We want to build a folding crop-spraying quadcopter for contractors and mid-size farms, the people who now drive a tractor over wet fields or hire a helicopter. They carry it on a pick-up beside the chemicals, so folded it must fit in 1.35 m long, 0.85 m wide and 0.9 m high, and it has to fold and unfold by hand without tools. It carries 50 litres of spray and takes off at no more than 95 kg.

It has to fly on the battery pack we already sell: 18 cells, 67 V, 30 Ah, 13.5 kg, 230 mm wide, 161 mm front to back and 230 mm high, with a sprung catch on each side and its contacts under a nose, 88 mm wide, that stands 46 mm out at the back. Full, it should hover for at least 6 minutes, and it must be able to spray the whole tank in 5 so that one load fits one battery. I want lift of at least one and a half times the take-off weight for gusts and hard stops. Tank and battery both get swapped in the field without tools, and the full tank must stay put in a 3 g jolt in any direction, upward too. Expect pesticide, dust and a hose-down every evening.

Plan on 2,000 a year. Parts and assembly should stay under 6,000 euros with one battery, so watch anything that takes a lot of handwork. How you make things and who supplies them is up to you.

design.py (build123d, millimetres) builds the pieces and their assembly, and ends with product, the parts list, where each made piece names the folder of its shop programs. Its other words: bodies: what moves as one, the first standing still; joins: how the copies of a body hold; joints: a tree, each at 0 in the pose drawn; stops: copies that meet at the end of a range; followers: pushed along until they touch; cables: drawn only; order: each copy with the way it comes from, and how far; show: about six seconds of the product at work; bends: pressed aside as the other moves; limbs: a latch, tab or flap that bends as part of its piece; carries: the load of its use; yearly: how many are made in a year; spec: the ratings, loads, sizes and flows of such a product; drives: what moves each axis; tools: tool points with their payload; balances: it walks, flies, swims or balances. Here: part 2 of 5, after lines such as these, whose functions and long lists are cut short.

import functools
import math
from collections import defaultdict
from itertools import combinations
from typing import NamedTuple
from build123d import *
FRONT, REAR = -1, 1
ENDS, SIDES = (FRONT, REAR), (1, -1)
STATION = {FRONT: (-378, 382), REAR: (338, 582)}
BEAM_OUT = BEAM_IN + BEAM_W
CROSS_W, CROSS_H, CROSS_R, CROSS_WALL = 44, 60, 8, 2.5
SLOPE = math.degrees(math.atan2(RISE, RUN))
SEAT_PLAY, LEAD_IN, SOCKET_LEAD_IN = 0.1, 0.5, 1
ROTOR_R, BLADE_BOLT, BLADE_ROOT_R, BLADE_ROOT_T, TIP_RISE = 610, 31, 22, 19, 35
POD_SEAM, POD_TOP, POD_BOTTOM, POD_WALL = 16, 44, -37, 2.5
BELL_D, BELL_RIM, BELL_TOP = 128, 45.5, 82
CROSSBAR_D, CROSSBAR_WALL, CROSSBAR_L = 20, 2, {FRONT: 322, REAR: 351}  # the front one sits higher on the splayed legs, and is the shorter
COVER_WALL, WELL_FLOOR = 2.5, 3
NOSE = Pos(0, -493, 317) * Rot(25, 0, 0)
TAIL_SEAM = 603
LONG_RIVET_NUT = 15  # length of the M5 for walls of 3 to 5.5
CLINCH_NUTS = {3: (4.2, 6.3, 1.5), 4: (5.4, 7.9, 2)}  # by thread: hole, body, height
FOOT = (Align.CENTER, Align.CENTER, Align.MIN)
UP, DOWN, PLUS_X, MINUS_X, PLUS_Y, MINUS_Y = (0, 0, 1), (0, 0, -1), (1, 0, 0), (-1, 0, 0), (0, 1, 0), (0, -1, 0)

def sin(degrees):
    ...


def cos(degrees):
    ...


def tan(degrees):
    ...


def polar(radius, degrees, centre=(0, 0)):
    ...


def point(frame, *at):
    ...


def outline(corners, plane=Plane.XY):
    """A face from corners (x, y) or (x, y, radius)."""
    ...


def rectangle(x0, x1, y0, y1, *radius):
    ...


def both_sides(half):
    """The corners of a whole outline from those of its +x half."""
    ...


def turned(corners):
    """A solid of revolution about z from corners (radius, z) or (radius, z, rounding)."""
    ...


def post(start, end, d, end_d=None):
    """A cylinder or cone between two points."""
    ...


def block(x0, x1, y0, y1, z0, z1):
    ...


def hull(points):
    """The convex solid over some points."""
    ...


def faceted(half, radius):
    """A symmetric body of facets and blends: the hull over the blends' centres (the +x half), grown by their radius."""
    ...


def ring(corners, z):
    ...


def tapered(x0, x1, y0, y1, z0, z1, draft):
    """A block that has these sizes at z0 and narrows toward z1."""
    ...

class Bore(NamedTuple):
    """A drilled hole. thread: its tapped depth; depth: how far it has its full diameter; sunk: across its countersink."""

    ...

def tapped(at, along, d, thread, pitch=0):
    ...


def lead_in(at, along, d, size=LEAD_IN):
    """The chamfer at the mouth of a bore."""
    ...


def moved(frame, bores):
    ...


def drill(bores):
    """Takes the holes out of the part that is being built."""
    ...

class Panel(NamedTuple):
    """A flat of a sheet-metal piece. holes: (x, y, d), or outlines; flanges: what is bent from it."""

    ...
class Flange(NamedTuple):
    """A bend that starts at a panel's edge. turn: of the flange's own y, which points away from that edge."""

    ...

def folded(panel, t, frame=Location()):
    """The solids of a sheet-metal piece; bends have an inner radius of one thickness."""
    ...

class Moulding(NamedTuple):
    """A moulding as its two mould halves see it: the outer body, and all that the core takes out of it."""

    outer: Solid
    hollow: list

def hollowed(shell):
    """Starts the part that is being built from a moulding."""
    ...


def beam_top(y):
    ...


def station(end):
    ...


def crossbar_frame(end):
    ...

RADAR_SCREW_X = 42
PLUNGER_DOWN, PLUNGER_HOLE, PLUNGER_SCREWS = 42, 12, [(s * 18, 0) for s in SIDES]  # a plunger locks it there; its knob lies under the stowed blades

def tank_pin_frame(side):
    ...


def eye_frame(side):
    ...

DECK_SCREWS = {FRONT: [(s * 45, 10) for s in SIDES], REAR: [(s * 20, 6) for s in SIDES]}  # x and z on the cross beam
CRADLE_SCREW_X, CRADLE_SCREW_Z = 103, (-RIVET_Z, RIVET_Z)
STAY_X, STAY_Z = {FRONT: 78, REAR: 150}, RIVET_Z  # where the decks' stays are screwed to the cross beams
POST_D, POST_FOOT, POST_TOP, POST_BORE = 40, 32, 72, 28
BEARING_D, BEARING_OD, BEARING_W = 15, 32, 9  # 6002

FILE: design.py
MAGNET_OD, MAGNET_ID, MAGNET_Z = 122, 112, (49, 75)
STATOR_D, STATOR_Z, STATOR_HUB, END_TURNS = 111, (51, 73), 33, 3
HUB_T, HUB_PLATE_T, WASHER_T, WASHER_SQUEEZE, SHAFT_HEAD = 12, 6, 1, 0.04, (22, 3)
BUSH_D, PILOT_D, PILOT_L = 15, 11, (2.5, 5)  # a blade's bush is clamped solid, and piloted in the hub and in the plate
BLADE_STACK = BLADE_ROOT_T + 2 * WASHER_T
HUB_SCREWS = rectangle(-(BLADE_BOLT - BLADE_ROOT_R - 4.25), BLADE_BOLT - BLADE_ROOT_R - 4.25, -18, 18)  # their heads stop the folded blades
BELL_BORES = [tapped((x, y, BELL_TOP), DOWN, 5, 9) for x, y in HUB_SCREWS]
BELL_STEP = 77


@functools.cache
def bell_casting():
    r, under = BELL_D / 2, BELL_TOP - 3
    with BuildPart() as outer:
        add(turned([(0, BELL_RIM), (r, BELL_RIM), (r - 0.5, BELL_STEP), (r - 1.8, BELL_STEP), (r - 2, BELL_TOP, 2), (0, BELL_TOP)]))
        with BuildSketch(Plane.XY.offset(under - 1)):
            with PolarLocations(0, 6):
                add(outline([(*polar(35, -16), 3), (*polar(56, -19), 3), (*polar(56, 19), 3), (*polar(35, 16), 3)]))
        extrude(amount=5, taper=-3, mode=Mode.SUBTRACT)  # cooling windows
    magnets = MAGNET_OD / 2
    room = turned([(0, BELL_RIM - 1), (magnets - 0.2, BELL_RIM - 1), (magnets - 0.9, MAGNET_Z[1]), (magnets - 1.6, MAGNET_Z[1]), (magnets - 1.8, under, 1), (28, under, 1), (27.5, POST_TOP + 3, 1), (10.2, POST_TOP + 3), (10, POST_TOP), (7, POST_TOP), (6.6, BELL_TOP + 1), (0, BELL_TOP + 1)])
    return Moulding(outer.part, [room])


def make_bell():
    with BuildPart() as bell:
        hollowed(bell_casting())
        add(post((0, 0, BELL_RIM), (0, 0, MAGNET_Z[1]), MAGNET_OD + SEAT_PLAY).cut(post((0, 0, 0), (0, 0, 100), 100)), mode=Mode.SUBTRACT)
        add(post((0, 0, 0), (0, 0, 100), BEARING_D), mode=Mode.SUBTRACT)
        drill(BELL_BORES)
    return bell.part


SHAFT_END, SHAFT_PRESS, SHAFT_SEAT, SHAFT_LEAD_IN = POST_FOOT + 0.5, 0.04, BEARING_D + 0.005, 1.2  # in the bell; k5 in the bearings
SHAFT_BORE = tapped((0, 0, SHAFT_END), UP, 6, 13)
SHAFT_PROFILE = [  # (radius, z) from the threaded end up
    (SHAFT_SEAT / 2 - SHAFT_LEAD_IN, SHAFT_END), (SHAFT_SEAT / 2, SHAFT_END + SHAFT_LEAD_IN), (SHAFT_SEAT / 2, POST_TOP + 0.5), ((BEARING_D + SHAFT_PRESS) / 2, POST_TOP + 1),
    ((BEARING_D + SHAFT_PRESS) / 2, BELL_TOP), (SHAFT_HEAD[0] / 2, BELL_TOP), (SHAFT_HEAD[0] / 2, BELL_TOP + SHAFT_HEAD[1]),
]  # fmt: skip


def make_motor_shaft():
    with BuildPart() as shaft:
        add(turned([(0, SHAFT_END), *SHAFT_PROFILE, (0, SHAFT_PROFILE[-1][1])]))
        drill([SHAFT_BORE])
    return shaft.part


def sleeve(od, bore, length, edge=0.3):
    with BuildPart() as part:
        Cylinder(od / 2, length, align=FOOT)
        if edge:
            chamfer(part.edges().filter_by(GeomType.CIRCLE).sort_by(Axis.Z)[-1], edge)
        Cylinder(bore / 2, length, align=FOOT, mode=Mode.SUBTRACT)
    return part.part


def collared(ends_d, collar_d, bore, low, collar, high, edge=0.3):
    """A sleeve with a collar: its bore, and its outside as (radius, z) from the lower end up."""
    r, rim = ends_d / 2, collar_d / 2
    return bore, [(r - edge, low), (r, low + edge), (r, collar[0]), (rim, collar[0]), (rim, collar[1]), (r, collar[1]), (r, high - edge), (r - edge, high)]


BEARING_SPACER = collared(19, 27, BEARING_D + 0.2, 0, (5, 8), POST_TOP - POST_FOOT - 2 * BEARING_W)  # its collar keeps it in the middle until the shaft is in
BLADE_BUSH = collared(PILOT_D - 0.03, BUSH_D - 0.05, 8.2, -PILOT_L[0], (0, BLADE_STACK), BLADE_STACK + PILOT_L[1])


def collared_sleeve(bore, profile):
    with BuildPart() as part:
        add(turned([(bore / 2, profile[0][1]), *profile, (bore / 2, profile[-1][1])]))
    return part.part


def make_bearing_spacer():
    return collared_sleeve(*BEARING_SPACER)


def make_blade_bush():
    return collared_sleeve(*BLADE_BUSH)


HUB = Panel(both_sides([(20, -27, 12), (BLADE_BOLT + 18, -11, 12), (BLADE_BOLT + 18, 11, 12), (20, 27, 12)]), [(0, 0, SHAFT_HEAD[0] + 0.2)])
HUB_BORES = [
    *(Bore((x, y, HUB_T), DOWN, 5.5, HUB_T + 1) for x, y in HUB_SCREWS),
    *(tapped((s * BLADE_BOLT, 0, HUB_T), DOWN, 8, HUB_T + 3) for s in SIDES),
    *(Bore((s * BLADE_BOLT, 0, HUB_T), DOWN, PILOT_D, PILOT_L[0] + 0.5, reamed=True) for s in SIDES),
]
HUB_PLATE = Panel(both_sides([(12, -11, 20), (BLADE_BOLT + 16, -19, 15), (BLADE_BOLT + 16, 19, 15), (12, 11, 20)]))
HUB_PLATE_BORES = [Bore((s * BLADE_BOLT, 0, HUB_PLATE_T), DOWN, PILOT_D, HUB_PLATE_T + 2, reamed=True) for s in SIDES]


def make_hub():
    with BuildPart() as hub:
        extrude(HUB.face(), HUB_T)
        drill(HUB_BORES)
    return hub.part


def make_hub_plate():
    with BuildPart() as plate:
        extrude(HUB_PLATE.face(), HUB_PLATE_T)
        drill(HUB_PLATE_BORES)
    return plate.part


BLADE_NECK, CONING = 44, 1.8  # where the eye has run out; the blade leaves it along the line of its pull and lift, and curves up from there
BLADE_GATE, CORE_GATE, GATE_STUB = (5, 4), (4, 3), 0.1  # the eye has a flat for its gate
LINER_D, LINER_GROOVE = 19, (18, 3)  # a bronze liner is moulded into the eye, and keyed by a groove: its floor and width
CORE_SKIN, CORE_T, CORE_END = 3, 6.3, (62, 21, 2)  # the root's first shot: the skin round its edge, its thickness, and its end's place, half width and thickness
BLADE_ROWS = [  # distance from the bolt, chord, leading edge, thickness, pitch, share of the chord that is thick
    (14, 43, 21.5, 16, 0, 1), (26, 43, 21.5, 16, 0, 1), (BLADE_NECK, 47, 23.5, 11, 0, 1), (64, 54, 26, 6.4, 0, 1), (82, 64, 26, 6.4, 7, 1), (102, 73, 26, 6.2, 14, 1), (124, 82, 26, 6.2, 18.5, 0.9),
    (146, 84, 27, 6.2, 19, 0.8), (180, 83, 27, 6.2, 17.5, 0.7), (230, 78, 26, 6.2, 15, 0.6), (300, 71, 24, 6.2, 12.5, 0.5), (380, 61, 21, 6.2, 10, 0.45), (460, 50, 17, 6, 8.5, 0.45),
    (520, 41, 12, 5, 7.5, 0.45), (552, 33, 6, 4, 7, 0.45), (570, 23, -3, 2.8, 6.7, 0.5), (ROTOR_R - BLADE_BOLT, 12, -11, 2, 6.5, 0.6),
]  # fmt: skip


def blade_chord(row):
    """Leading and trailing edge of a row."""
    x, chord, lead, _, pitch, _ = row
    start = BLADE_ROWS[1][0]
    out, span = max(x - start, 0), ROTOR_R - BLADE_BOLT - start
    rise = out * tan(CONING) + (TIP_RISE - span * tan(CONING)) * (out / span) ** 3
    return [Vector(x, y, rise + y * tan(pitch)) for y in (lead, lead - chord)]


def blade_section(row):
    """Full toward the root, which makes the blade stiff in torsion. Further out only its nose is thick, which brings the mass near the lift."""
    nose, tail = blade_chord(row)
    *_, t, pitch, thick = row
    if pitch:
        t, along = t / cos(pitch), (0, thick / 4, 0.9 * thick, 0.9 * thick, thick, 1)
        sides = (0.8 * t, 0.6 * t, 1.04 * t, 1, 1, 1), (-0.55 * t, -0.38 * t, -0.46 * t, -0.6, -0.6, -0.6)
    else:  # the neck is flat, with round edges
        along, sides = (0, 0, 0.3, 0.7, 1, 1), [[s * 0.508 * t] * 6 for s in SIDES]
    return Wire([Edge.make_bezier(nose, *(nose + (tail - nose) * f + Vector(0, 0, h) for f, h in zip(along, side)), tail) for side in sides])


def make_blade_liner():
    r, half, (floor, wide) = LINER_D / 2, BLADE_ROOT_T / 2, LINER_GROOVE
    upper = [(floor / 2, wide / 2), (r, wide / 2), (r, half), (BUSH_D / 2, half)]
    with BuildPart() as liner:
        add(turned([*upper, *((x, -z) for x, z in reversed(upper))]))
    return liner.part


@functools.cache
def core_body():
    """The middle layer of eye and neck; its liner holds it in the second mould."""
    r, (end, wide, tip), start, half = BLADE_ROOT_R - CORE_SKIN, CORE_END, BLADE_ROWS[1][0], CORE_T / 2
    lift = (end - start) * tan(CONING)
    with BuildPart() as core:
        extrude(outline([(-r, -r, r), (start, -r), (end, -wide, 4), (end, wide, 4), (start, r), (-r, r, r)]), half, both=True, taper=2)
        wedge = [(-2 * r, half), (start, half), (end + 1, lift + tip / 2), (end + 1, lift - tip / 2), (start, -half), (-2 * r, -half)]
        extrude(outline(wedge, Plane.XZ), 2 * r, both=True, mode=Mode.INTERSECT)
        with Locations((1 - r, 0, 0)):
            Box(2, *CORE_GATE)
        Cylinder(BUSH_D / 2, 2 * BLADE_ROOT_T, mode=Mode.SUBTRACT)
    return core.part


def make_blade_core():
    with BuildPart() as core:
        add(core_body())
        add(make_blade_liner(), mode=Mode.SUBTRACT)
    return core.part


def first_shot():
    """The core as it stands in the second mould: with its liner, and the stub of its gate."""
    with BuildPart() as shot:
        add([core_body(), make_blade_liner()])
        with Locations((CORE_SKIN - BLADE_ROOT_R, 0, 0)):
            Box(2 * GATE_STUB, *CORE_GATE)
    return shot.part


@functools.cache
def blade_body(sense):
    """Solid in eye and neck."""
    r, half, neck = BLADE_ROOT_R, BLADE_ROOT_T / 2, BLADE_NECK - 1
    with BuildPart() as part:
        extrude(outline([(-r, -r, r), (neck, -r), (neck, r), (-r, r, r)]), half, both=True, taper=1)
        ramp = [(-2 * r, half), (r + 2, half, 40), (neck, 1)]  # the eye runs out into the neck without a step
        extrude(outline([*ramp, *((c[0], -c[1], *c[2:]) for c in reversed(ramp))], Plane.XZ), 2 * r, both=True, mode=Mode.INTERSECT)
        add(Solid.make_loft([blade_section(row) for row in BLADE_ROWS], ruled=True))
        with Locations((1 - r, 0, 0)):
            Box(2, *BLADE_GATE)
        Cylinder(BUSH_D / 2, 2 * BLADE_ROOT_T, mode=Mode.SUBTRACT)
        if sense < 0:
            mirror(about=Plane.XZ, mode=Mode.REPLACE)
    return part.part


def blade(sense):
    with BuildPart() as part:
        add(blade_body(sense))
        add(first_shot(), mode=Mode.SUBTRACT)
    return part.part


def make_blade_ccw():
    return blade(1)


def make_blade_cw():
    return blade(-1)


# ---------------------------------------------------------------- covers

# Nose and chin, in the nose's frame: centres of the blends between their facets
NOSE_R, HORN_R, BROW_R, CHIN_R = 14, 10, 6, 12
NOSE_FACETS = [
    *ring([(84, -5), (126, 2), (200, 70), (223, 104), (220, 170), (194, 330)], -4),
    (82, -3.5, 21), (122, 7, 20), (197, 74, 35), (217, 108, 41), (214, 172, 36), (188, 330, 12),
    (66, 26, 38), (0, 23, 39), (200, 124, 59), (80, 140, 56), (0, 140, 56), (186, 190, 46), (98, 330, 27), (0, 330, 27),
]  # fmt: skip
HORN_FACETS = [
    (100, 60, -4), (180, 150, -4), (190, 318, -4), (160, 345, -4), (104, 345, -4),
    (70, 36, 35), (84, 140, 48), (112, 312, 32), (86, 34, 45), (130, 140, 68), (142, 302, 60), (158, 300, 59), (176, 140, 62), (182, 300, 30), (108, 38, 39),
]  # fmt: skip
BROW_FACETS = [(86, -17.5, -4), (113, -12, -4), (85, -16, 21), (83, -4, 31), (108, 2, 8), (108, 6, -4)]  # round the front plate
CHIN_FACETS = [
    *ring([(86, -4.5), (127, 0), (202, 68), (225, 103), (223, 160)], 24),
    (85, -2, -31), (106, -2, -31), (100, 54, -89), (96, 78, -89), (124, 4, -31), (200, 69, -4), (223, 104, -4), (202, 100, -36), (196, 128, -36), (128, 72, -80),
]  # fmt: skip
CHIN_FRONT = (CHIN_FACETS[0], CHIN_FACETS[5])  # the facet that carries the front plate
CHIN_SLOPE = (CHIN_FACETS[5], CHIN_FACETS[7])  # the facet that carries camera and lamps
CHIN_BACK = (CHIN_FACETS[8], CHIN_FACETS[13])  # the facet over the front radar
NOSE_SCREWS = both_sides([(53, 22), (150, 72)])
SEAM_GAP, FOAM_SQUEEZE, DRAIN_D, CHIN_DRAINS = 1, 0.25, 5, both_sides([(60, 55)])  # foam tape seals the covers' seams, and what gets in runs out below
RIB_X, RIB_HALF, RIB_DRAFT = 162, 1, 0.6  # a rib in each cover walls its bay off from the cut-outs round the beams' ends
NOSE_BULKHEAD, CHIN_BULKHEAD = 144, 130  # walls between those ribs, onto the cross beam
WEEP_D, CHIN_WEEPS, PAN_WEEPS = 3, both_sides([(40, 134), (167, 86)]), both_sides([(167, 378)])  # they drain what lies outside these walls
BEAM_GAP, BEAM_TAPE = 2, (5.5, 2.8)  # foam tape on the cross beams fills the gap to the covers
DECK_T, NOSE_END, PLATE_HALF, PLATE_UP, PLATE_DOWN, PLATE_T = 2, -243, 84, 17, 18, 5


def chin_facet(ends, along):
    """A frame on a facet of the chin, so far along it from its front edge: z points out, y back to that edge."""
    a, b = (Vector(0, y, z) for _, y, z in ends)
    down = (b - a).normalized()
    out = Vector(0, down.Z, -down.Y)
    return Location(Plane(a + down * along + out * CHIN_R, (1, 0, 0), out))


PLATE_FRAME, LAMP_FRAME, CAMERA_FRAME = chin_facet(CHIN_FRONT, 24), chin_facet(CHIN_SLOPE, 22), chin_facet(CHIN_SLOPE, 24)
SEAL_FRAMES = {"camera": chin_facet(CHIN_SLOPE, 62), "radar": chin_facet(CHIN_BACK, 45)}
PLATE_SCREWS, PLATE_FIELD = [(s * 68, -9) for s in SIDES], (72, 16, 1.5)
LAMP_X, CAMERA_SCREW_X, SEAL_D = 85, 31, 20
CHIN_BORES = [
    *moved(PLATE_FRAME, [Bore((x, y, 1), DOWN, 3.2, 5) for x, y in PLATE_SCREWS]),
    *moved(LAMP_FRAME, [Bore((s * LAMP_X, 0, 1), DOWN, 8.2, 5) for s in SIDES]),
    *moved(CAMERA_FRAME, [Bore((s * CAMERA_SCREW_X, 0, 1), DOWN, 3.2, 5) for s in SIDES]),
    *(bore for frame in SEAL_FRAMES.values() for bore in moved(frame, [Bore((0, 0, 1), DOWN, SEAL_D, 5)])),
]


def in_nose(points):
    return [tuple(point(NOSE.inverse(), *p)) for p in points]


def bay_ribs(y0, y1, root):
    """From the seam to a height."""
    return [tapered(s * RIB_X - RIB_HALF, s * RIB_X + RIB_HALF, y0, y1, 0, root, -RIB_DRAFT) for s in SIDES]


def bulkhead(at, edge, root):
    return tapered(-RIB_X, RIB_X, at - RIB_HALF, at + RIB_HALF, edge, root, -RIB_DRAFT)


def beam_way(end, side, leans, half):
    """Room for a cross beam and its tape, in the cover above (1) or below (-1) it; leans: of its front and rear flank."""
    r, z, flanks = CROSS_R + BEAM_GAP, side * (CROSS_H / 2 + BEAM_GAP), []
    for s, lean in zip(ENDS, leans):
        y = s * (CROSS_W / 2 - CROSS_R + r / tan(45 + lean / 2))
        flanks.append([(y + s * 110 * tan(lean), z - side * 110), (y, z, r)])
    return station(end) * Solid.extrude(outline(flanks[0] + flanks[1][::-1], Plane.YZ.offset(-half)), (2 * half, 0, 0))


def nose_arch(side, inner, ahead, above):
    """Room in the nose cover's side for what stands so far ahead of the cross beam, and so far above it."""
    y, z = STATION[FRONT]
    top = [(side * x, y + along, z + above) for along in (-ahead, 90) for x in (inner, 300)]
    return hull(in_nose(top + [(x - side * 4, y + 44, z - 100) for x, y, z in top]))


def plate_notch(play):
    """The chin rises into this notch of the nose cover, behind the front plate."""
    half, top = PLATE_HALF + play, PLATE_UP + play
    return hull(ring(rectangle(-half - 21, half + 21, -50, 2), -1.5) + ring(rectangle(-half - 3, half + 3, -50, 1), top))


def nose_skin(wall):
    horn = hull(HORN_FACETS).offset_3d(None, HORN_R - wall)
    return faceted(NOSE_FACETS, NOSE_R - wall).fuse(horn, horn.mirror(Plane.YZ), faceted(BROW_FACETS, BROW_R - wall))


@functools.cache
def nose_moulding():
    inside = nose_skin(COVER_WALL)
    room = inside.cut(bulkhead(NOSE_BULKHEAD, 30, 90), *bay_ribs(-20, NOSE_BULKHEAD + RIB_HALF, 90), *(post((x, y, 0), (x, y, 80), 9, 11.5) for x, y in NOSE_SCREWS))
    cored = [post((x, y, -1), (x, y, 7), 5) for x, y in NOSE_SCREWS] + [post((x, y, 6), (x, y, 80), 4.9, 3.5) & inside for x, y in NOSE_SCREWS]
    bay = both_sides([(112, NOSE_END), (176, NOSE_END + 50), (176, 0)])
    tank = hull(in_nose(ring(bay, 600) + [(x * 1.03, y, 300) for x, y in bay]))
    beams = [hull(in_nose([(s * x, y, z) for x in (160, 260) for y in (-345, -150) for z in (300, beam_top(y) + 1.5)])) for s in SIDES]
    arches = [nose_arch(s, *size) for s in SIDES for size in ((201, 86, 16), (BEAM_OUT - 2, 58, 16), (BEAM_OUT - 2, 33, 43))]
    return Moulding(nose_skin(0) & block(-300, 300, -100, 400, 0, 200), [room, *cored, tank, *beams, *arches, plate_notch(0.5), NOSE.inverse() * beam_way(FRONT, 1, (0, 30), RIB_X + 3)])


def make_nose_cover():
    with BuildPart() as cover:
        hollowed(nose_moulding())
    return cover.part


def chin_opening(x0, x1, y, floor):
    """Room in the chin's rim for what lies between x0 and x1, behind y and above floor."""
    low = [(x0, y), (x1, y), (x1, -250), (x0, -250)]
    return hull(in_nose(ring(low, floor) + [(cx + (3 if cx == x1 else -3), cy - 60 * (cy == y), floor + 110) for cx, cy in low]))


@functools.cache
def chin_moulding():
    wells = [post((x, y, -DECK_T - WELL_FLOOR), (x, y, -110), 8.2, 11) for x, y in NOSE_SCREWS]
    bosses = [post((x, y, -DECK_T), (x, y, -110), 12.4, 15.3) for x, y in NOSE_SCREWS]
    room = faceted(CHIN_FACETS, CHIN_R - COVER_WALL).cut(*bosses, bulkhead(CHIN_BULKHEAD, -15, -110), *bay_ribs(-20, CHIN_BULKHEAD + RIB_HALF, -110))
    holes = [post((x, y, 1), (x, y, -8), 4.5) for x, y in NOSE_SCREWS] + [post((x, y, -92), (x, y, -110), DRAIN_D, DRAIN_D - 0.4) for x, y in CHIN_DRAINS]
    holes += [post((x, y, -30), (x, y, -110), WEEP_D + 0.4, WEEP_D - 0.4) for x, y in CHIN_WEEPS]
    y, z = STATION[FRONT]
    frame = [NOSE.inverse() * beam_way(FRONT, -1, (26, 0), 190), chin_opening(-190, 190, y, z - CROSS_H / 2 - BEAM_GAP)]
    frame += [chin_opening(*sorted((s * 168, s * 300)), y - 35, z - 52) for s in SIDES]
    return Moulding((faceted(CHIN_FACETS, CHIN_R) & block(-300, 300, -100, 400, -200, -SEAM_GAP).fuse(plate_notch(0))).cut(*wells), [room, *holes, *frame])


def make_chin_cover():
    with BuildPart() as cover:
        hollowed(chin_moulding())
        drill(CHIN_BORES)
    return cover.part

@functools.cache
def front_plate_moulding():
    """A shallow tray with a sunk field and two screw bosses; its rim lies on the chin."""
    rim = both_sides([(PLATE_HALF - 9, -PLATE_DOWN), (PLATE_HALF, -PLATE_DOWN + 10), (PLATE_HALF, PLATE_UP - 11), (PLATE_HALF - 9, PLATE_UP - 1)])

    def tray(inset, height):
        with BuildPart() as body:
            extrude(Face(outline([(x, y, 6) for x, y in rim]).outer_wire().offset_2d(-inset)), height, dir=UP, taper=18)
        return body.part

    def field(grown):
        w, h, deep = PLATE_FIELD
        sunk = rectangle(-w / 2 - grown, w / 2 + grown, -h / 2 - grown, h / 2 + grown, 4 + grown)
        return Solid.extrude_taper(outline(sunk, Plane.XY.offset(PLATE_T - deep - grown)), (0, 0, PLATE_T), -25)

    room = tray(2.1, PLATE_T - 2).cut(field(2), *(post((x, y, 0), (x, y, PLATE_T), 7.6, 8) for x, y in PLATE_SCREWS))
    return Moulding(tray(0.01, PLATE_T).cut(field(0)), [room, *(post((x, y, -1), (x, y, PLATE_T - 1.3), 4) for x, y in PLATE_SCREWS)])


def make_front_plate():
    with BuildPart() as plate:
        hollowed(front_plate_moulding())
    return plate.part


# Tail cover and pan, with z = 0 in their seam
TAIL = Pos(0, 0, TAIL_SEAM)
TAIL_R, TURRET_R, MAST_AT, MAST_SEAT = 12, 8, (141, 343), 81
TAIL_RIM = [(194, 329), (208, 350), (206, 378), (146, 472), (66, 490)]
TAIL_FACETS = [*ring(TAIL_RIM, -4), (192, 330, 18), (204, 352, 14), (202, 378, 14), (142, 469, 14), (64, 487, 14), (186, 334, 27), (186, 374, 27), (150, 334, 40), (140, 388, 40), (104, 448, 36), (50, 464, 36), (0, 380, 43)]
TURRET_FACETS = [*ring(rectangle(118, 180, 330, 392), 20), *ring([(124, 330.5), (166, 330.5), (166, 372), (124, 372)], 50), *ring(rectangle(131, 151, 333, 353), MAST_SEAT - TURRET_R)]
PAN_FACETS = [*ring(TAIL_RIM, 4), (180, 338, -50), (184, 380, -50), (140, 466, -50), (62, 486, -50), (122, 356, -92), (120, 400, -92), (96, 440, -92), (48, 452, -92)]
PILLAR_L, SOCKET_HALF = 40, 44
REAR_DECK_Z = TAIL_SEAM - PILLAR_L
TAIL_SCREWS = both_sides([(128, 420), (70, 474)])
PAN_DRAINS = both_sides([(30, 448)])
NICHE_HALF, NICHE_BACK, NICHE_GAP, SOCKET_FLANGE = SOCKET_HALF + 3, 361, 2, 6  # the battery's socket stands outside the cover, in a walled niche that is sealed onto its flange


@functools.cache
def tail_moulding():
    def skin(wall):
        turret = hull(TURRET_FACETS).offset_3d(None, TURRET_R - wall)
        return faceted(TAIL_FACETS, TAIL_R - wall).fuse(turret, turret.mirror(Plane.YZ))

    y, z = STATION[REAR][0], STATION[REAR][1] - TAIL_SEAM
    wells = [post((x, y, WELL_FLOOR), (x, y, 70), 8.2, 10) for x, y in TAIL_SCREWS]
    foot = z + CROSS_H / 2 + SOCKET_FLANGE + NICHE_GAP
    niche = tapered(-NICHE_HALF, NICHE_HALF, 280, NICHE_BACK, foot - 1, 70, -1)
    walls = tapered(-NICHE_HALF - COVER_WALL, NICHE_HALF + COVER_WALL, 280, NICHE_BACK + COVER_WALL, foot, 70, -1.8)
    room = skin(COVER_WALL).cut(walls, *bay_ribs(300, 500, 90), *(post((x, y, 0), (x, y, 70), 12.4, 14.3) for x, y in TAIL_SCREWS))
    holes = [post((x, y, -2), (x, y, WELL_FLOOR + 2), 4.5) for x, y in TAIL_SCREWS] + [post((s * MAST_AT[0], MAST_AT[1], 60), (s * MAST_AT[0], MAST_AT[1], 90), 12.3) for s in SIDES]
    frame = [TAIL.inverse() * beam_way(REAR, 1, (1, 1), 200), tapered(-NICHE_HALF - 7, NICHE_HALF + 7, 280, y, -1, foot, 1)]
    frame += [tapered(s * 166, s * 198, 280, y, -1, beam_top(y - 18) - TAIL_SEAM + 1, 1) for s in SIDES] + [tapered(s * 180, s * 260, 280, y + 34, -1, z + 43, 1) for s in SIDES]
    return Moulding((skin(0) & block(-300, 300, 200, 600, 0, 200)).cut(niche, *wells), [room, *holes, *frame])


def make_tail_cover():
    with BuildPart() as cover:
        hollowed(tail_moulding())
    return cover.part


@functools.cache
def pan_moulding():
    y, z = STATION[REAR][0], STATION[REAR][1] - TAIL_SEAM
    seat = REAR_DECK_Z - DECK_T - TAIL_SEAM
    wells = [post((x, y, seat - WELL_FLOOR), (x, y, -110), 8.2, 10) for x, y in TAIL_SCREWS]
    room = faceted(PAN_FACETS, TAIL_R - COVER_WALL).cut(*bay_ribs(300, 500, -110), *(post((x, y, seat), (x, y, -110), 12.4, 14.3) for x, y in TAIL_SCREWS))
    holes = [post((x, y, seat + 1), (x, y, seat - 5), 4.5) for x, y in TAIL_SCREWS] + [post((x, y, -95), (x, y, -110), DRAIN_D, DRAIN_D - 0.4) for x, y in PAN_DRAINS]
    holes += [post((x, y, -60), (x, y, -110), WEEP_D + 0.4, WEEP_D - 0.4) for x, y in PAN_WEEPS]
    frame = [TAIL.inverse() * beam_way(REAR, -1, (1, RIB_DRAFT), 200)]
    frame += [tapered(s * 165, s * 260, 280, y + 36, 1, z - 51, 1) for s in SIDES] + [tapered(s * 180, s * 260, 280, y + 54, 1, z - 15, 1) for s in SIDES]
    return Moulding((faceted(PAN_FACETS, TAIL_R) & block(-300, 300, 200, 600, -200, -SEAM_GAP)).cut(*wells), [room, *holes, *frame])


def make_tail_pan():
    with BuildPart() as pan:
        hollowed(pan_moulding())
    return pan.part


# ---------------------------------------------------------------- tank

TANK_WALL, TANK_R, SUMP_R, TANK_FLOOR = 3, 16, 20, 197  # it holds 50 litres, and 2.2 of air over them
BELT, SHOULDER = 62, TANK_R / cos(SLOPE)  # heights of the blends' centres over the side beams
TANK_BELT = [(116, -219), (198, -152), (200, -20), (198, 88), (150, 126)]
TANK_FACETS = [
    *((x, y, beam_top(y) + SHOULDER) for x, y in [(113, -218), (196, -151), (198, -20), (196, 86), (149, 125)]),
    *((x, y, beam_top(y) + BELT) for x, y in TANK_BELT),
    (120, -186, 578), (112, -76, 646), (116, 72, 669), (104, 116, 664),
]  # fmt: skip
SUMP_FACETS = [
    *((x, y, beam_top(y) + 34) for x, y in [(108, -212), (148, -180), (148, 80), (116, 119)]),
    *ring([(107, -211), (147, -179), (147, 26), (108, 116), (70, 119)], 280),
    *ring([(104, -208), (120, -176), (120, 0), (100, 62), (62, 106)], TANK_FLOOR + SUMP_R),
]
FILLER = Pos(-141, -6, 680) * Rot(0, -17, 0)  # the flat that carries the filler neck
FILLER_FLAT, FILLER_HOLE, FILLER_THREAD = 67, 92, 116
SIDE_PANEL, SIDE_PANEL_X = [(-92, 240), (-92, 352), (-70, 382), (-16, 396), (0, 374), (0, 240)], 160  # a sunk panel on each flank of the sump: (y, z), and its floor
OUTLET = Pos(0, -95, TANK_FLOOR) * Rot(180, 0, 0)
OUTLET_HOLE, OUTLET_THREAD, GAUGE_AT, GAUGE_D, GAUGE_HOLE = 48, 60, (0, -165), 16, 20
TANK_BOSSES = both_sides([(42, -160), (42, -35)])
TANK_BORES = [Bore((*GAUGE_AT, TANK_FLOOR - 1), UP, GAUGE_HOLE, 6)]
TANK_PIN_AF, TANK_PIN_HEX, TANK_PIN_H, TANK_PIN_CONE, TANK_PIN_STUD, TANK_PIN_RELIEF = 17, 3, 18, 20, LONG_RIVET_NUT + 0.5, (3.8, 1.3)
EYE_ROOF, EYE_MOUTH_R, EYE_SCREWS = 22, 6, [(0, s * 18) for s in SIDES]  # the pocket that an eye hangs in: depth, rounding and its two bosses


def tank_pin_radius(z):
    return TANK_PIN_AF / 2 - (z - TANK_PIN_HEX) * tan(TANK_PIN_CONE)


def make_tank_pin():
    """One on each side beam keeps the tank from sliding down the slope."""
    with BuildPart() as pin:
        with BuildSketch():
            RegularPolygon(TANK_PIN_AF / 2, 6, major_radius=False)
        extrude(amount=TANK_PIN_HEX)
        (d, w), end = TANK_PIN_RELIEF, -TANK_PIN_STUD
        add(turned([(0, end), (2, end), (2.5, end + 0.5), (2.5, -w), (d / 2, -w), (d / 2, 0), (0, 0)]))
        add(post((0, 0, TANK_PIN_HEX), (0, 0, TANK_PIN_H), TANK_PIN_AF - 0.1, 2 * tank_pin_radius(TANK_PIN_H) - 0.1))
    return pin.part


def tank_dent(side, wall, blend=3):
    """The pocket in the tank's shoulder over a pin, which bears on its rear flank"""
    corners = []
    for z in (-4, TANK_PIN_H + 1 - blend):
        x, y = 8 - z * tan(10), tank_pin_radius(z) - 0.05 - blend / cos(TANK_PIN_CONE)
        corners += ring(rectangle(-x, x, -y - 1.5, y), z)
    return tank_pin_frame(side) * hull(corners).offset_3d(None, blend + wall)


def eye_pocket(side, wall, blend=3):
    """The pocket in the tank's shoulder that hides an eye's foot and bosses"""
    corners, top = [], EYE_ROOF - blend
    for z in (-4, top):
        x, y = BOSS_D / 2 + (top - z) * tan(3), EYE_SCREWS[0][1] + BOSS_D / 2 + (top - z) * tan(SLOPE + 3)
        corners += ring(rectangle(-x, x, -y, y), z)
    return eye_frame(side) * hull(corners).offset_3d(None, blend + wall)


def side_panel(side, wall, blend=4):
    floor = [(SIDE_PANEL_X + blend + (z - 300) * tan(1.5), y, z) for y, z in SIDE_PANEL]
    rim = [(x + 9, y + math.copysign(9, y + 46), z + 9 * (z > 300)) for x, y, z in floor]
    return hull([(side * x, y, z) for x, y, z in floor + rim]).offset_3d(None, blend + wall)


@functools.cache
def tank_body(wall):
    """The tank's skin, or its room if a wall is given."""
    centres = [tuple(point(FILLER, *polar(FILLER_FLAT, a), -6)) for a in range(15, 360, 30)]
    foot = [(x, y, beam_top(y) + BELT + 6) for x, y in (polar(FILLER_FLAT + 4, a, (-137, -6)) for a in range(15, 360, 30))]
    ramp = [tuple(point(FILLER, *polar(FILLER_FLAT + out, a), -down)) for out, down, angles in ((22, 26, (45, 75, 105)), (8, 60, (-75, -45, -15, 15))) for a in angles]
    boss = hull(centres + foot + ramp).offset_3d(None, 6 - wall)
    with BuildPart() as body:
        add(faceted(TANK_FACETS, TANK_R - wall))
        add([eye_pocket(side, wall) for side in SIDES], mode=Mode.SUBTRACT)
        fillet(body.edges(Select.NEW), EYE_MOUTH_R - wall)
        add(faceted(SUMP_FACETS, SUMP_R - wall))
        if wall:
            fillet(body.edges(Select.NEW), wall)
        add(boss)
        add([cut(side, wall) for cut in (tank_dent, side_panel) for side in SIDES], mode=Mode.SUBTRACT)
    return body.part


def make_tank():
    with BuildPart() as tank:
        add(tank_body(0))
        add(tank_body(TANK_WALL), mode=Mode.SUBTRACT)
        with Locations(FILLER):
            Cylinder(FILLER_HOLE / 2, 4 * TANK_WALL, mode=Mode.SUBTRACT)
        with Locations(OUTLET):
            Cylinder(OUTLET_HOLE / 2, 4 * TANK_WALL, mode=Mode.SUBTRACT)
        drill(TANK_BORES)
    return tank.part


# ---------------------------------------------------------------- decks, cradle and boards

BOARD_T, BOARD_R, STANDOFF_L, STANDOFF_D = {FRONT: 2, REAR: 3}, 4, 8, 4.2
FRONT_BOARD, FRONT_BOARD_AT = (130, 54), (0, 62)
REAR_BOARD, REAR_BOARD_AT = (232, 74), (0, 427)
FRONT_BOARD_HOLES = rectangle(-60, 60, -22, 22)
REAR_BOARD_HOLES = [*both_sides([(110, 31), (81, -31)]), (0, -31), (0, 31)]
CONTROLLER, CONTROLLER_AT, CONTROLLER_SCREWS = (64, 46, 22), (0, 62), rectangle(-37, 37, -17, 17)
RECEIVER, RECEIVER_AT, RECEIVER_SCREWS = (40, 30, 13), (114, 60), [(s * 24, 0) for s in SIDES]
REAR_RADAR, REAR_RADAR_AT, REAR_RADAR_SCREWS = (70, 24, 40), (0, 446), [(s * 42, 0) for s in SIDES]


def shifted(spots, by):
    return [(x + by[0], y + by[1]) for x, y in spots]


FRONT_CLINCHES = shifted(CONTROLLER_SCREWS, CONTROLLER_AT) + shifted(RECEIVER_SCREWS, RECEIVER_AT)
REAR_CLINCHES = shifted(REAR_RADAR_SCREWS, REAR_RADAR_AT)
DECK_SLOTS, DECK_SLOT, DECK_LEAD = [(s * 88, 34) for s in SIDES], (42, 16, 7), (-38, 470, 18)  # cable ways: in the front deck; in the rear one


STAY_W, STAY_T, STAY_FOOT, STAY_SCREW, STAY_REACH = 14, 3, 12, 6, {FRONT: 40, REAR: 44}  # two stays brace each deck; how far out along it they land
DECK_SLOPE = {FRONT: 25, REAR: 0}


def deck_root(end):
    """Where the deck's upper face, run on, meets the cross beam's: y points out along the deck."""
    y = STATION[end][0] + end * CROSS_W / 2
    z = REAR_DECK_Z if end == REAR else NOSE.position.Z + (y - NOSE.position.Y) * tan(DECK_SLOPE[end])
    return Pos(0, y, z) * Rot(0, 0, 90 - 90 * end) * Rot(-DECK_SLOPE[end], 0, 0)


@functools.cache
def stay(end):
    """A strip with a foot at each end, in the frame of the foot that lies on the deck; and its screw's place out along the deck."""
    slope, outer = DECK_SLOPE[end], 2 * STAY_T
    high = STATION[end][1] + STAY_Z - STAY_SCREW - 4 - deck_root(end).position.Z  # of the upper corner, over the deck's root
    run, rise = STAY_REACH[end] + high * sin(slope), high * cos(slope)
    lower = math.degrees(math.atan2(rise, run))
    upper = 90 - slope - lower
    taken = [outer * tan(angle / 2) for angle in (lower, upper)]
    length, half = math.hypot(run, rise) - sum(taken), STAY_W / 2
    hole = STAY_SCREW + 4 - taken[1]
    head = Flange((0, length), 0, STAY_W, upper, upstand(half, hole + STAY_FOOT - STAY_SCREW, [(0, hole, 4.5)], 3))
    strip = Panel(rectangle(-half, half, 0, length), [], [head])
    foot = Panel([(-half, -STAY_FOOT, 3), (half, -STAY_FOOT, 3), (half, 0), (-half, 0)], [(0, -STAY_SCREW, 4.5)], [Flange((0, 0), 0, STAY_W, lower, strip)])
    return foot, STAY_REACH[end] + taken[0] + STAY_SCREW


def stay_screws(end):
    """On the deck's upper face."""
    return [deck_root(end) * Pos(s * STAY_X[end], stay(end)[1]) for s in SIDES]


def stay_holes(end, frame):
    return [(*tuple((frame.inverse() * at).position)[:2], CLINCH_NUTS[4][0]) for at in stay_screws(end)]


def upstand(half, height, holes, radius=6):
    return Panel([(-half, 0), (half, 0), (half, height, radius), (-half, height, radius)], holes)


def front_deck():
    """In the nose's frame, with its top in the seam; its flange stands against the cross beam."""
    t, bend = DECK_T, 90 - DECK_SLOPE[FRONT]
    y, z = STATION[FRONT]
    edge = (y - CROSS_W / 2 - point(NOSE, 0, 0, t).Y - 2 * t) / cos(90 - bend)
    start = point(NOSE, 0, edge, t).Z
    corners = both_sides([(96, 9, 8), (RIB_X - 3.5, 58, 8), (RIB_X - 3.5, 83, 6), (70, 92, 4), (68, edge)])
    holes = [(*at, 4.5) for at in NOSE_SCREWS] + [(*at, STANDOFF_D) for at in shifted(FRONT_BOARD_HOLES, FRONT_BOARD_AT)]
    w, h, r = DECK_SLOT
    holes += [(*at, CLINCH_NUTS[3][0]) for at in FRONT_CLINCHES] + [rectangle(x - w / 2, x + w / 2, y - h / 2, y + h / 2, r) for x, y in DECK_SLOTS]
    return Panel(corners, holes + stay_holes(FRONT, NOSE), [Flange((0, edge), 0, 136, bend, upstand(68, z + 19 - start, [(x, z + up - start, 5.5) for x, up in DECK_SCREWS[FRONT]]))])


def rear_deck():
    t = DECK_T
    y, z = STATION[REAR]
    edge, start = y + CROSS_W / 2 + 2 * t, REAR_DECK_Z + t
    corners = both_sides([(36, edge), (38, edge + 5, 2), (RIB_X - 3, edge + 10, 10), (RIB_X - 3, 422, 10), (138, 452, 10), (78, 484, 10)])
    holes = [(*at, 4.5) for at in TAIL_SCREWS] + [(*at, STANDOFF_D) for at in shifted(REAR_BOARD_HOLES, REAR_BOARD_AT)] + [DECK_LEAD]
    holes += [(*at, CLINCH_NUTS[3][0]) for at in REAR_CLINCHES] + [rectangle(s * 50 - 24, s * 50 + 24, 404, 432, 8) for s in SIDES]
    return Panel(corners, holes + stay_holes(REAR, Location()), [Flange((0, edge), 180, 72, 90, upstand(36, z + 15 - start, [(x, z + up - start, 5.5) for x, up in DECK_SCREWS[REAR]]))])


def sheet_piece(panel, t, bores=()):
    with BuildPart() as piece:
        add(folded(panel, t))
        drill(bores)
    return piece.part


def make_front_deck():
    return sheet_piece(front_deck(), DECK_T)


def make_rear_deck():
    return sheet_piece(rear_deck(), DECK_T)


def make_front_stay():
    return sheet_piece(stay(FRONT)[0], STAY_T)


def make_rear_stay():
    return sheet_piece(stay(REAR)[0], STAY_T)


BATTERY_TAPER, CRADLE_FLARE = (6, 16), (30, 14)  # lead-ins: round the pack's foot, across and high; on the cheeks, angle and length
BATTERY_HALF, BATTERY_Y, BATTERY_Z, BATTERY_PLAY = 115, (151, 312), (458, 688), 1
PAD, PAD_SQUEEZE = (6, 48), 0.2  # slide pads fill that play, so that the cradle holds the pack on all four sides
CRADLE_T, CRADLE_TOP, CATCH_Z, CATCH_Y, CATCH_DEPTH = 3, 604, 560, 255, 2
CRADLE = Pos(0, (BATTERY_Y[0] + BATTERY_Y[1]) / 2, BATTERY_Z[0] - CRADLE_T)


def battery_cradle():
    """A floor with two cheeks; each cheek has a flange on the cross beam, a lip in front of the battery, a flared top and a window for its catch."""
    t, (_, middle, floor) = CRADLE_T, point(CRADLE)
    wall, low = BATTERY_HALF + BATTERY_PLAY - t, floor + 2 * t
    back, front, top = STATION[REAR][0] - CROSS_W / 2 - 2 * t - middle, BATTERY_Y[0] - BATTERY_PLAY + t - middle, CRADLE_TOP - low
    half, catch, latch = min(back, -front) - 8, CATCH_Y - middle, CATCH_Z - low

    def cheek(side):
        flat = lambda corners: [(-side * c[0], *c[1:]) for c in corners]
        corners = flat([(front, 8), (-half, 0), (half, 0), (back, 8), (back, top), (catch - 40, top, 12), (front, 76)])
        holes = [flat(rectangle(catch - 16, catch + 16, latch - 18, latch + 0.8, 2)), flat(rectangle(front + 28, back - 28, 20, 62, 10))]
        bolts = [(-side * ((8 + top) / 2 + low - STATION[REAR][1] - z), wall - CRADLE_SCREW_X, 5.5) for z in CRADLE_SCREW_Z]
        lip = Flange((-side * front, 42), -side * 90, 68, 90, upstand(34, 14, []))
        wide = back - catch + 22
        flare = Flange((-side * (back - 6 - wide / 2), top), 0, wide, -CRADLE_FLARE[0], upstand(wide / 2, CRADLE_FLARE[1], []))
        return Panel(corners, holes, [flare, lip, Flange((-side * back, (8 + top) / 2), side * 90, top - 8, 90, upstand((top - 8) / 2, 23, bolts))])

    windows = [rectangle(s * 51 - 39, s * 51 + 39, 22 - half, half - 22, 14) for s in SIDES]
    return Panel(rectangle(-wall, wall, -half, half), windows, [Flange((s * wall, 0), -s * 90, 2 * half, 90, cheek(s)) for s in SIDES])


def cradle_pads():
    """On cheeks, lips and flanges: z points at the pack, and y up."""
    x, (front, back), low, high = BATTERY_HALF + BATTERY_PLAY, BATTERY_Y, BATTERY_Z[0] + 50, CRADLE_TOP - 32
    upright = lambda at, normal: Location(Plane(at, Vector(UP).cross(Vector(normal)), normal))
    cheeks = [upright((s * x, y, z), (-s, 0, 0)) for s in SIDES for y, z in ((front + 14, low), (back - 14, low), (back - 14, high))]
    lips = [upright((s * (x - 11), front - BATTERY_PLAY, low), PLUS_Y) for s in SIDES]
    return cheeks + lips + [upright((s * (CRADLE_SCREW_X - 9.5), back + BATTERY_PLAY, z), MINUS_Y) for s in SIDES for z in (low, high)]


def make_battery_cradle():
    return sheet_piece(battery_cradle(), CRADLE_T)


def board(end, size, holes, pins=()):
    with BuildPart() as part:
        with BuildSketch():
            RectangleRounded(*size, BOARD_R)
            with Locations(*holes):
                Circle(1.6, mode=Mode.SUBTRACT)
            if pins:
                with Locations(*pins):
                    Circle(HEAVY_PIN_D / 2, mode=Mode.SUBTRACT)
        extrude(amount=BOARD_T[end])
    return part.part


def make_front_board():
    return board(FRONT, FRONT_BOARD, FRONT_BOARD_HOLES)


def make_rear_board():
    fields = [(BATTERY_POSTS, TERMINAL_PINS), (MOTOR_SOCKETS, SOCKET_PINS)]
    return board(REAR, REAR_BOARD, REAR_BOARD_HOLES, [point(at, *pin, 0) for places, field in fields for at in seats(HERE, places.values()) for pole in field for pin in pole])


# Sockets on the boards: what each serves, and its place
FRONT_SOCKETS = {"trunk": (-42, 19), "right motor": (-22, 19), "controller": (0, 19), "left motor": (22, 19), "receiver": (42, 19), "camera": (-42, -19), "right lamp": (-21, -19), "radar": (0, -19), "left lamp": (21, -19)}
MOTOR_SOCKETS = {(s, end): (s * x, -20, s * turn) for s in SIDES for end, x, turn in ((FRONT, -101, -22), (REAR, 58, 0))}  # x, y and turn; the front leads cross over
BAR_X, POST_Y, POST_SCREWS = 19, -6, [(s * 8, 0) for s in SIDES]
BATTERY_POSTS = {s: (s * BAR_X, POST_Y) for s in SIDES}  # plus is on the left
HEAVY_PIN_D, HEAVY_PITCH = 1.6, 2.54
TERMINAL_PINS = [[(x * HEAVY_PITCH, y * HEAVY_PITCH) for x in sorted(range(-5, 6), key=abs) for y in sorted(range(-2, 3), key=abs)]]  # each pole of these is soldered by a field of pins
SOCKET_PINS = [[(s * 5.5 + (x - 0.5) * HEAVY_PITCH, (y - 1.5) * HEAVY_PITCH) for x in range(2) for y in range(4)] for s in SIDES]
REAR_SOCKETS = {"trunk": (-93, 28), "right atomizer": (-71, 28), "right motor": (-52, 28), "radar": (-22, 28), "RTK": (18, 28), "battery": (37, 28), "left motor": (52, 28), "left atomizer": (71, 28), "tank": (93, 28)}
POLES = {"lamp": 2, "motor": 4, "battery": 4, "atomizer": 6, "tank": 6, "camera": 8, "radar": 8, "receiver": 8, "RTK": 8, "trunk": 12, "controller": 14}  # each size has one pin-out, so that a swapped plug does no harm


def poles(socket):
    return POLES[socket.split()[-1]]


TERMINAL = (32, 15, 12)  # a soldered terminal with two screws
BAR_W, BAR_T, BAR_BEND, BAR_STUD_Y = 20, 4, 75, 375
SOCKET_Z = STATION[REAR][1] + CROSS_H / 2
BAR_FOOT = REAR_DECK_Z - DECK_T + STANDOFF_L + BOARD_T[REAR] + TERMINAL[2]


def bus_bar():
    """From a pole of the battery's socket down to its terminal; its origin is at the socket's screw."""
    t, half, start = BAR_T, BAR_W / 2, 13
    slant = (SOCKET_Z + SOCKET_FLANGE - BAR_FOOT - 3 * t * (1 - cos(BAR_BEND))) / sin(BAR_BEND)
    landing = BAR_STUD_Y + start + 3 * t * sin(BAR_BEND) + slant * cos(BAR_BEND)
    at, wide = REAR_BOARD_AT[1] + POST_Y - landing, TERMINAL[0] / 2 - 1
    pad = Panel(both_sides([(half, 0), (half, at - 12, 2), (wide, at - 7, 3), (wide, at + 8, 4)]), [(x, at, 6.4) for x, _ in POST_SCREWS])
    foot = Flange((0, slant), 0, BAR_W, BAR_BEND, pad)
    riser = Flange((0, start), 0, BAR_W, -BAR_BEND, Panel(rectangle(-half, half, 0, slant), [], [foot]))
    return Panel([(-half, -8.5, 4), (half, -8.5, 4), (half, start), (-half, start)], [(0, 0, 8.4)], [riser])


def make_bus_bar():
    return sheet_piece(bus_bar(), BAR_T)


# ---------------------------------------------------------------- camera and radar brackets

CAMERA, CAMERA_PIVOT, BRACKET_T = (21, 30, 24), 20.5, 3  # body across, along and high; its pivot under the chin
CAMERA_EAR = CAMERA[0] / 2 + 4
BRACKET_BORES = [Bore((-CAMERA_EAR - 1, 0, CAMERA_PIVOT), PLUS_X, 4.2, 2 * CAMERA_EAR + 2)]


@functools.cache
def camera_bracket_moulding():
    with BuildPart() as bracket:
        extrude(outline(both_sides([(26, -15, 4), (39, 6, 5), (36, 15, 4)])), BRACKET_T, taper=2)
        for s in SIDES:
            ear = outline([(-13, 0), (13, 0), (6, CAMERA_PIVOT + 6, 5), (-6, CAMERA_PIVOT + 6, 5)], Plane.YZ.offset(s * CAMERA_EAR / 2))
            lean = (CAMERA_PIVOT + 6) * tan(0.6)
            add(Solid.extrude(ear, (s * CAMERA_EAR, 0, 0)) & tapered(s * (CAMERA[0] / 2 - 0.75 * lean), s * (CAMERA_EAR + 0.75 * lean), -20, 20, 0, 30, 0.6))
            add(post((s * CAMERA_SCREW_X, 0, 0), (s * CAMERA_SCREW_X, 0, BRACKET_T), 3.4, 3.6), mode=Mode.SUBTRACT)
    return bracket.part


def make_camera_bracket():
    with BuildPart() as bracket:
        add(camera_bracket_moulding())
        drill(BRACKET_BORES)
    return bracket.part


RADAR_T, RADAR_DROP, RADAR_BACK = 3, 24, 50  # the shelf's thickness, and its place under and behind the crossbar
RADAR_SCREWS = rectangle(-46, 46, -13, 13)
RADAR_RISE = 35  # spacers lift the front radar, so that it looks over bracket and crossbar
RADAR_SHELF = crossbar_frame(FRONT) * Pos(0, RADAR_BACK, -RADAR_DROP)
RADAR_EDGE = CROSSBAR_D / 2 + 2 * RADAR_T - RADAR_BACK
RADAR_BRACKET = Panel(
    both_sides([(70, RADAR_EDGE), (72, RADAR_EDGE + 7, 2), (96, RADAR_EDGE + 12, 6), (96, 26, 6)]),
    [(x, y, 4.5) for x, y in RADAR_SCREWS],
    [Flange((0, RADAR_EDGE), 180, 140, 90, upstand(70, RADAR_DROP + 9 - 2 * RADAR_T, [(s * RADAR_SCREW_X, RADAR_DROP - 2 * RADAR_T, CLINCH_NUTS[4][0]) for s in SIDES]))],
)


def make_radar_bracket():
    return sheet_piece(RADAR_BRACKET, RADAR_T)


# ---------------------------------------------------------------- tank fittings

NECK_WALL, NECK_FLANGE, NECK_H, THREAD_PITCH, SEAL_T = 4, 2.5, 20, 3, 2
NECK_COLLAR, RELIEF, THREAD_DEPTH, GASKET_STEP = NECK_FLANGE + 1, 1.5 * THREAD_PITCH, 0.55 * THREAD_PITCH, 1
FILLER_CAP_D, CAP_TOP, CAP_WALL, CAP_BAND = 146, 3, 2.5, 7
VENT_D, AIR_HOLE, AIR_HOLES = 6, 2.5, [polar(7, a) for a in range(0, 360, 60)]  # air comes in past an umbrella valve under these holes
GASKET_GROOVE = (FILLER_THREAD + 2, SEAL_T + 0.4)  # the gasket's rim is snapped into it, and stays in the cap
OUTLET_ROOM, PORT_X, PORT_THREAD = 8, 14, (12, 1.5)


def neck_moulding(thread):
    """A spigot with a flange, spin-welded over a hole in the tank."""
    r = thread / 2
    outer = turned([(0, 0), (r + 6, 0), (r + 5.9, NECK_FLANGE), (r + 0.45, NECK_FLANGE), (r + 0.2, NECK_H), (0, NECK_H)])
    return Moulding(outer, [post((0, 0, -1), (0, 0, NECK_H + 1), thread - 2 * NECK_WALL + 0.5, thread - 2 * NECK_WALL)])


def neck_profile(thread):
    """(radius, z) of the turned spigot, from its collar up: a relief, the thread and its lead-in."""
    r, relief = thread / 2, NECK_COLLAR + RELIEF
    return [(r - 2, NECK_COLLAR), (r - 2, relief), (r, relief), (r, NECK_H - 1), (r - 1, NECK_H)]


def neck(thread):
    with BuildPart() as part:
        hollowed(neck_moulding(thread))
        add(turned([*neck_profile(thread), (thread / 2 + 2, NECK_H), (thread / 2 + 2, NECK_COLLAR)]), mode=Mode.SUBTRACT)
    return part.part


def cut_thread(thread, end):
    """Takes a cap's thread and its relief out of the part that is being built."""
    add(post((0, 0, 0), (0, 0, end), thread), mode=Mode.SUBTRACT)


def make_filler_neck():
    return neck(FILLER_THREAD)


def make_outlet_neck():
    return neck(OUTLET_THREAD)


CAP_FOOT, CAP_SEAT = NECK_FLANGE + 1.5, NECK_H + SEAL_T


@functools.cache
def filler_cap_moulding():
    """A threaded sleeve inside a ribbed rim; the vent sits in a shallow dish."""
    r, thread, top = FILLER_CAP_D / 2, FILLER_THREAD / 2, CAP_SEAT + CAP_TOP
    with BuildPart() as outer:
        add(turned([(0, CAP_FOOT), (r + 0.6, CAP_FOOT), (r + 0.4, CAP_FOOT + CAP_BAND), (r - 1.6, CAP_FOOT + CAP_BAND), (r - 2, top, 4), (thread - 2, top), (thread - 5, top + 4, 2), (22, top + 4, 2), (19, top), (0, top)]))
        with PolarLocations(0, 18):
            add(tapered(r - 4, r, -2, 2, CAP_FOOT + CAP_BAND - 1, top - 4, 2))
    bore = turned([(0, 0), (thread - THREAD_DEPTH, 0), (thread - THREAD_DEPTH - 0.2, CAP_SEAT), (thread - 6.5, CAP_SEAT), (thread - 8.5, top + 1), (24.5, top + 1), (21, CAP_SEAT), (VENT_D / 2, CAP_SEAT), (VENT_D / 2, top + 1), (0, top + 1)])
    groove = turned([(thread + CAP_WALL + 0.5, 0), (r - 0.5 - CAP_WALL, 0), (r - 2 - CAP_WALL, CAP_SEAT, 1), (thread + CAP_WALL + 0.9, CAP_SEAT, 1)])
    return Moulding(outer.part, [bore, groove, *(post((x, y, CAP_SEAT - 1), (x, y, top + 1), AIR_HOLE) for x, y in AIR_HOLES)])


def make_filler_cap():
    with BuildPart() as cap:
        hollowed(filler_cap_moulding())
        cut_thread(FILLER_THREAD, CAP_SEAT)
        add(post((0, 0, CAP_SEAT - GASKET_GROOVE[1]), (0, 0, CAP_SEAT), GASKET_GROOVE[0]), mode=Mode.SUBTRACT)
    return cap.part


STRAINER_FLANGE, STRAINER_H, STRAINER_KNEE, STRAINER_TIP, GAUZE_T = 1.5, 56, 22, 11, 0.4
STRAINER_R = OUTLET_HOLE / 2 - 0.5
OUTLET_SEAT = NECK_H + STRAINER_FLANGE + 2 * SEAL_T  # a gasket on each face of the strainer's flange
OUTLET_END = OUTLET_SEAT + OUTLET_ROOM + CAP_TOP
PORT_BORES = [Bore((s * PORT_X, 0, OUTLET_END), DOWN, PORT_THREAD[0], 12, 10, PORT_THREAD[1]) for s in SIDES]


@functools.cache
def outlet_cap_moulding():
    r = OUTLET_THREAD / 2
    with BuildPart() as outer:
        add(turned([(0, CAP_FOOT + 3), (r + CAP_WALL + 0.4, CAP_FOOT + 3), (r + CAP_WALL, OUTLET_SEAT + CAP_WALL, 2), (r - 1, OUTLET_SEAT + CAP_WALL), (r - 1.5, OUTLET_END, 2), (0, OUTLET_END)]))
        with PolarLocations(0, 12):
            add(tapered(r + 1, r + CAP_WALL + 2.6, -1.5, 1.5, CAP_FOOT + 3, OUTLET_SEAT, 2))
    inside = OUTLET_END - CAP_TOP
    room = turned([(0, 0), (r - THREAD_DEPTH, 0), (r - THREAD_DEPTH - 0.23, OUTLET_SEAT), (r - 4, OUTLET_SEAT), (r - 4.5, inside), (0, inside)])
    room = room.cut(*(post((s * PORT_X, 0, inside - 4), (s * PORT_X, 0, inside + 1), 17, 17.4) for s in SIDES))
    return Moulding(outer.part, [room, *(post((s * PORT_X, 0, inside - 5), (s * PORT_X, 0, OUTLET_END + 1), 10, 9.6) for s in SIDES)])


def make_outlet_cap():
    with BuildPart() as cap:
        hollowed(outlet_cap_moulding())
        cut_thread(OUTLET_THREAD, OUTLET_SEAT - GASKET_STEP)  # the moulded bore stays round the gasket
        drill(PORT_BORES)
    return cap.part


@functools.cache
def strainer_moulding():
    """A slotted cone on a flange, which carries the gauze."""
    r, tip, wall = STRAINER_R, STRAINER_TIP, 1.6
    outer = turned([(0, 0), (OUTLET_THREAD / 2 - 2.2, 0), (OUTLET_THREAD / 2 - 2.3, STRAINER_FLANGE), (r, STRAINER_FLANGE), (r - 0.5, STRAINER_KNEE), (tip, STRAINER_H, 2), (0, STRAINER_H)])
    room = turned([(0, -1), (r - wall, -1), (r - 0.5 - wall, 21.6), (tip - wall + 0.4, STRAINER_H - wall), (0, STRAINER_H - wall)])
    slots = [Rot(0, 0, a) * tapered(tip + 1, r + 3, -1.1, 1.1, STRAINER_H, 25, 0.6) for a in range(0, 360, 20)]
    return Moulding(outer.cut(*slots), [room])


def make_strainer():
    with BuildPart() as strainer:
        hollowed(strainer_moulding())
    return strainer.part


BOSS_D, BOSS_H, BOSS_EDGE, PUMP_PLATE_T = 22, 10, 0.8, 4
BOSS_BORE = Bore((0, 0, BOSS_H), DOWN, 6, 7)


def make_tank_boss():
    """Spin-welded under the tank's floor or shoulder, so that no screw passes through it; it takes a heat-set insert."""
    with BuildPart() as boss:
        Cylinder(BOSS_D / 2, BOSS_H, align=FOOT)
        chamfer(boss.edges().filter_by(GeomType.CIRCLE), BOSS_EDGE)
        drill([BOSS_BORE])
    return boss.part


EYE_T, EYE_HALF, EYE_FOOT, EYE_R, EYE_BEVEL, EYE_BORE, EYE_PLAY = 10, 26, 6, 11, 2, 12, 1.5  # the play lies under the plunger's pin
PLUNGER_D, PLUNGER_STROKE = 8, 12
EYE_DROP = EYE_ROOF - BOSS_H + PLUNGER_DOWN + PLUNGER_D / 2 + EYE_PLAY - EYE_BORE / 2  # from the bosses to the bore
EYE_TIP = EYE_DROP + EYE_R
TANK_EYE = Panel(both_sides([(EYE_HALF, 0, 1), (EYE_HALF, EYE_FOOT, 1), (EYE_R, EYE_FOOT, 2), (EYE_R, EYE_TIP, EYE_R)]))
EYE_HOLE = Bore((0, EYE_DROP, EYE_T), DOWN, EYE_BORE, EYE_T + 1)
EYE_FOOT_BORES = [Bore((along, EYE_FOOT, EYE_T / 2), MINUS_Y, 5.5, EYE_FOOT + 1) for _, along in EYE_SCREWS]


def make_tank_eye():
    """A T of plate under each shoulder, whose bevelled tip finds the beam's window; the plunger in its bore holds the tank down."""
    with BuildPart() as eye:
        extrude(TANK_EYE.face(), EYE_T)
        start = EYE_TIP - EYE_BEVEL
        extrude(outline([(0, 0), (start, 0), (start + EYE_T / 2, EYE_T / 2), (start, EYE_T), (0, EYE_T)], Plane.YZ), EYE_HALF, both=True, mode=Mode.INTERSECT)
        drill([EYE_HOLE, *EYE_FOOT_BORES])
        add([lead_in((0, EYE_DROP, z), along, EYE_BORE) for z, along in ((0, UP), (EYE_T, DOWN))], mode=Mode.SUBTRACT)
    return eye.part


PUMP_PLATE_Z = TANK_FLOOR - BOSS_H - PUMP_PLATE_T
PUMP_AT, PUMP_DROP, PUMP_SCREWS = (88, -150), 38, rectangle(-28, 28, 28, 64)
METER_Y, METER_SCREW_X, METER_PORT = 26, 22, (40, 17)
JUNCTION_Y, JUNCTION, JUNCTION_SCREWS = 74, (30, 26, 26), [(s * METER_SCREW_X, 0) for s in SIDES]
PUMP_PLATE = Panel(
    both_sides([(18, -146, 6), (24, -172, 8), (56, -172, 8), (66, -132, 8), (124, -132, 8), (124, -76, 8), (56, -22, 8), (30, METER_Y + 10, 8), (30, JUNCTION_Y + 10, 8)]),
    [(0, point(OUTLET).Y, OUTLET_THREAD + 18), *((*at, 5.5) for at in TANK_BOSSES), rectangle(-24, 24, -44, 2, 10)],
)

PUMP_PLATE_BORES = [Bore((x, y, 0), UP, 4, 8, 6) for s in SIDES for x, y in [*shifted(PUMP_SCREWS, (s * PUMP_AT[0], PUMP_AT[1])), (s * METER_SCREW_X, METER_Y), (s * METER_SCREW_X, JUNCTION_Y)]]


def make_pump_plate():
    return sheet_piece(PUMP_PLATE, PUMP_PLATE_T, PUMP_PLATE_BORES)


# ---------------------------------------------------------------- atomizers, in a pod's frame

STALK_D, STALK_WALL, STALK_Z = 25, 3, (-236, -62)
CONE_FOOT, CONE_SEAT = -90, POD_BOTTOM - 9
HOUSING_D, HOUSING_Z, FEED_X, FEED_TOP = 50, (-296, -210), 38, -236
FEED_D, FEED_WALL, FEED_Z = 8, 1, (-343, -276)
BAND_R, BAND_H = HOUSING_D / 2 + 2.3, 14  # round the housing's foot
MOTOR_SCREWS = [Bore((*polar(BAND_R, a), HOUSING_Z[0] + 7), (*polar(-1, a), 0), 3.4, 6) for a in (60, 180, 300)]
STALK_SCREW_Z, STALK_SEATS = (-78, -222), (16.1, 15.8)  # heights of the two screws in the stalk, and where their heads bear
CONE_BORES = [Bore((0, -16.5, STALK_SCREW_Z[0]), PLUS_Y, 3.4, 5)]
STALK_BORES = [Bore((0, -STALK_D / 2, z), PLUS_Y, 3, 6.5, 5) for z in STALK_SCREW_Z]
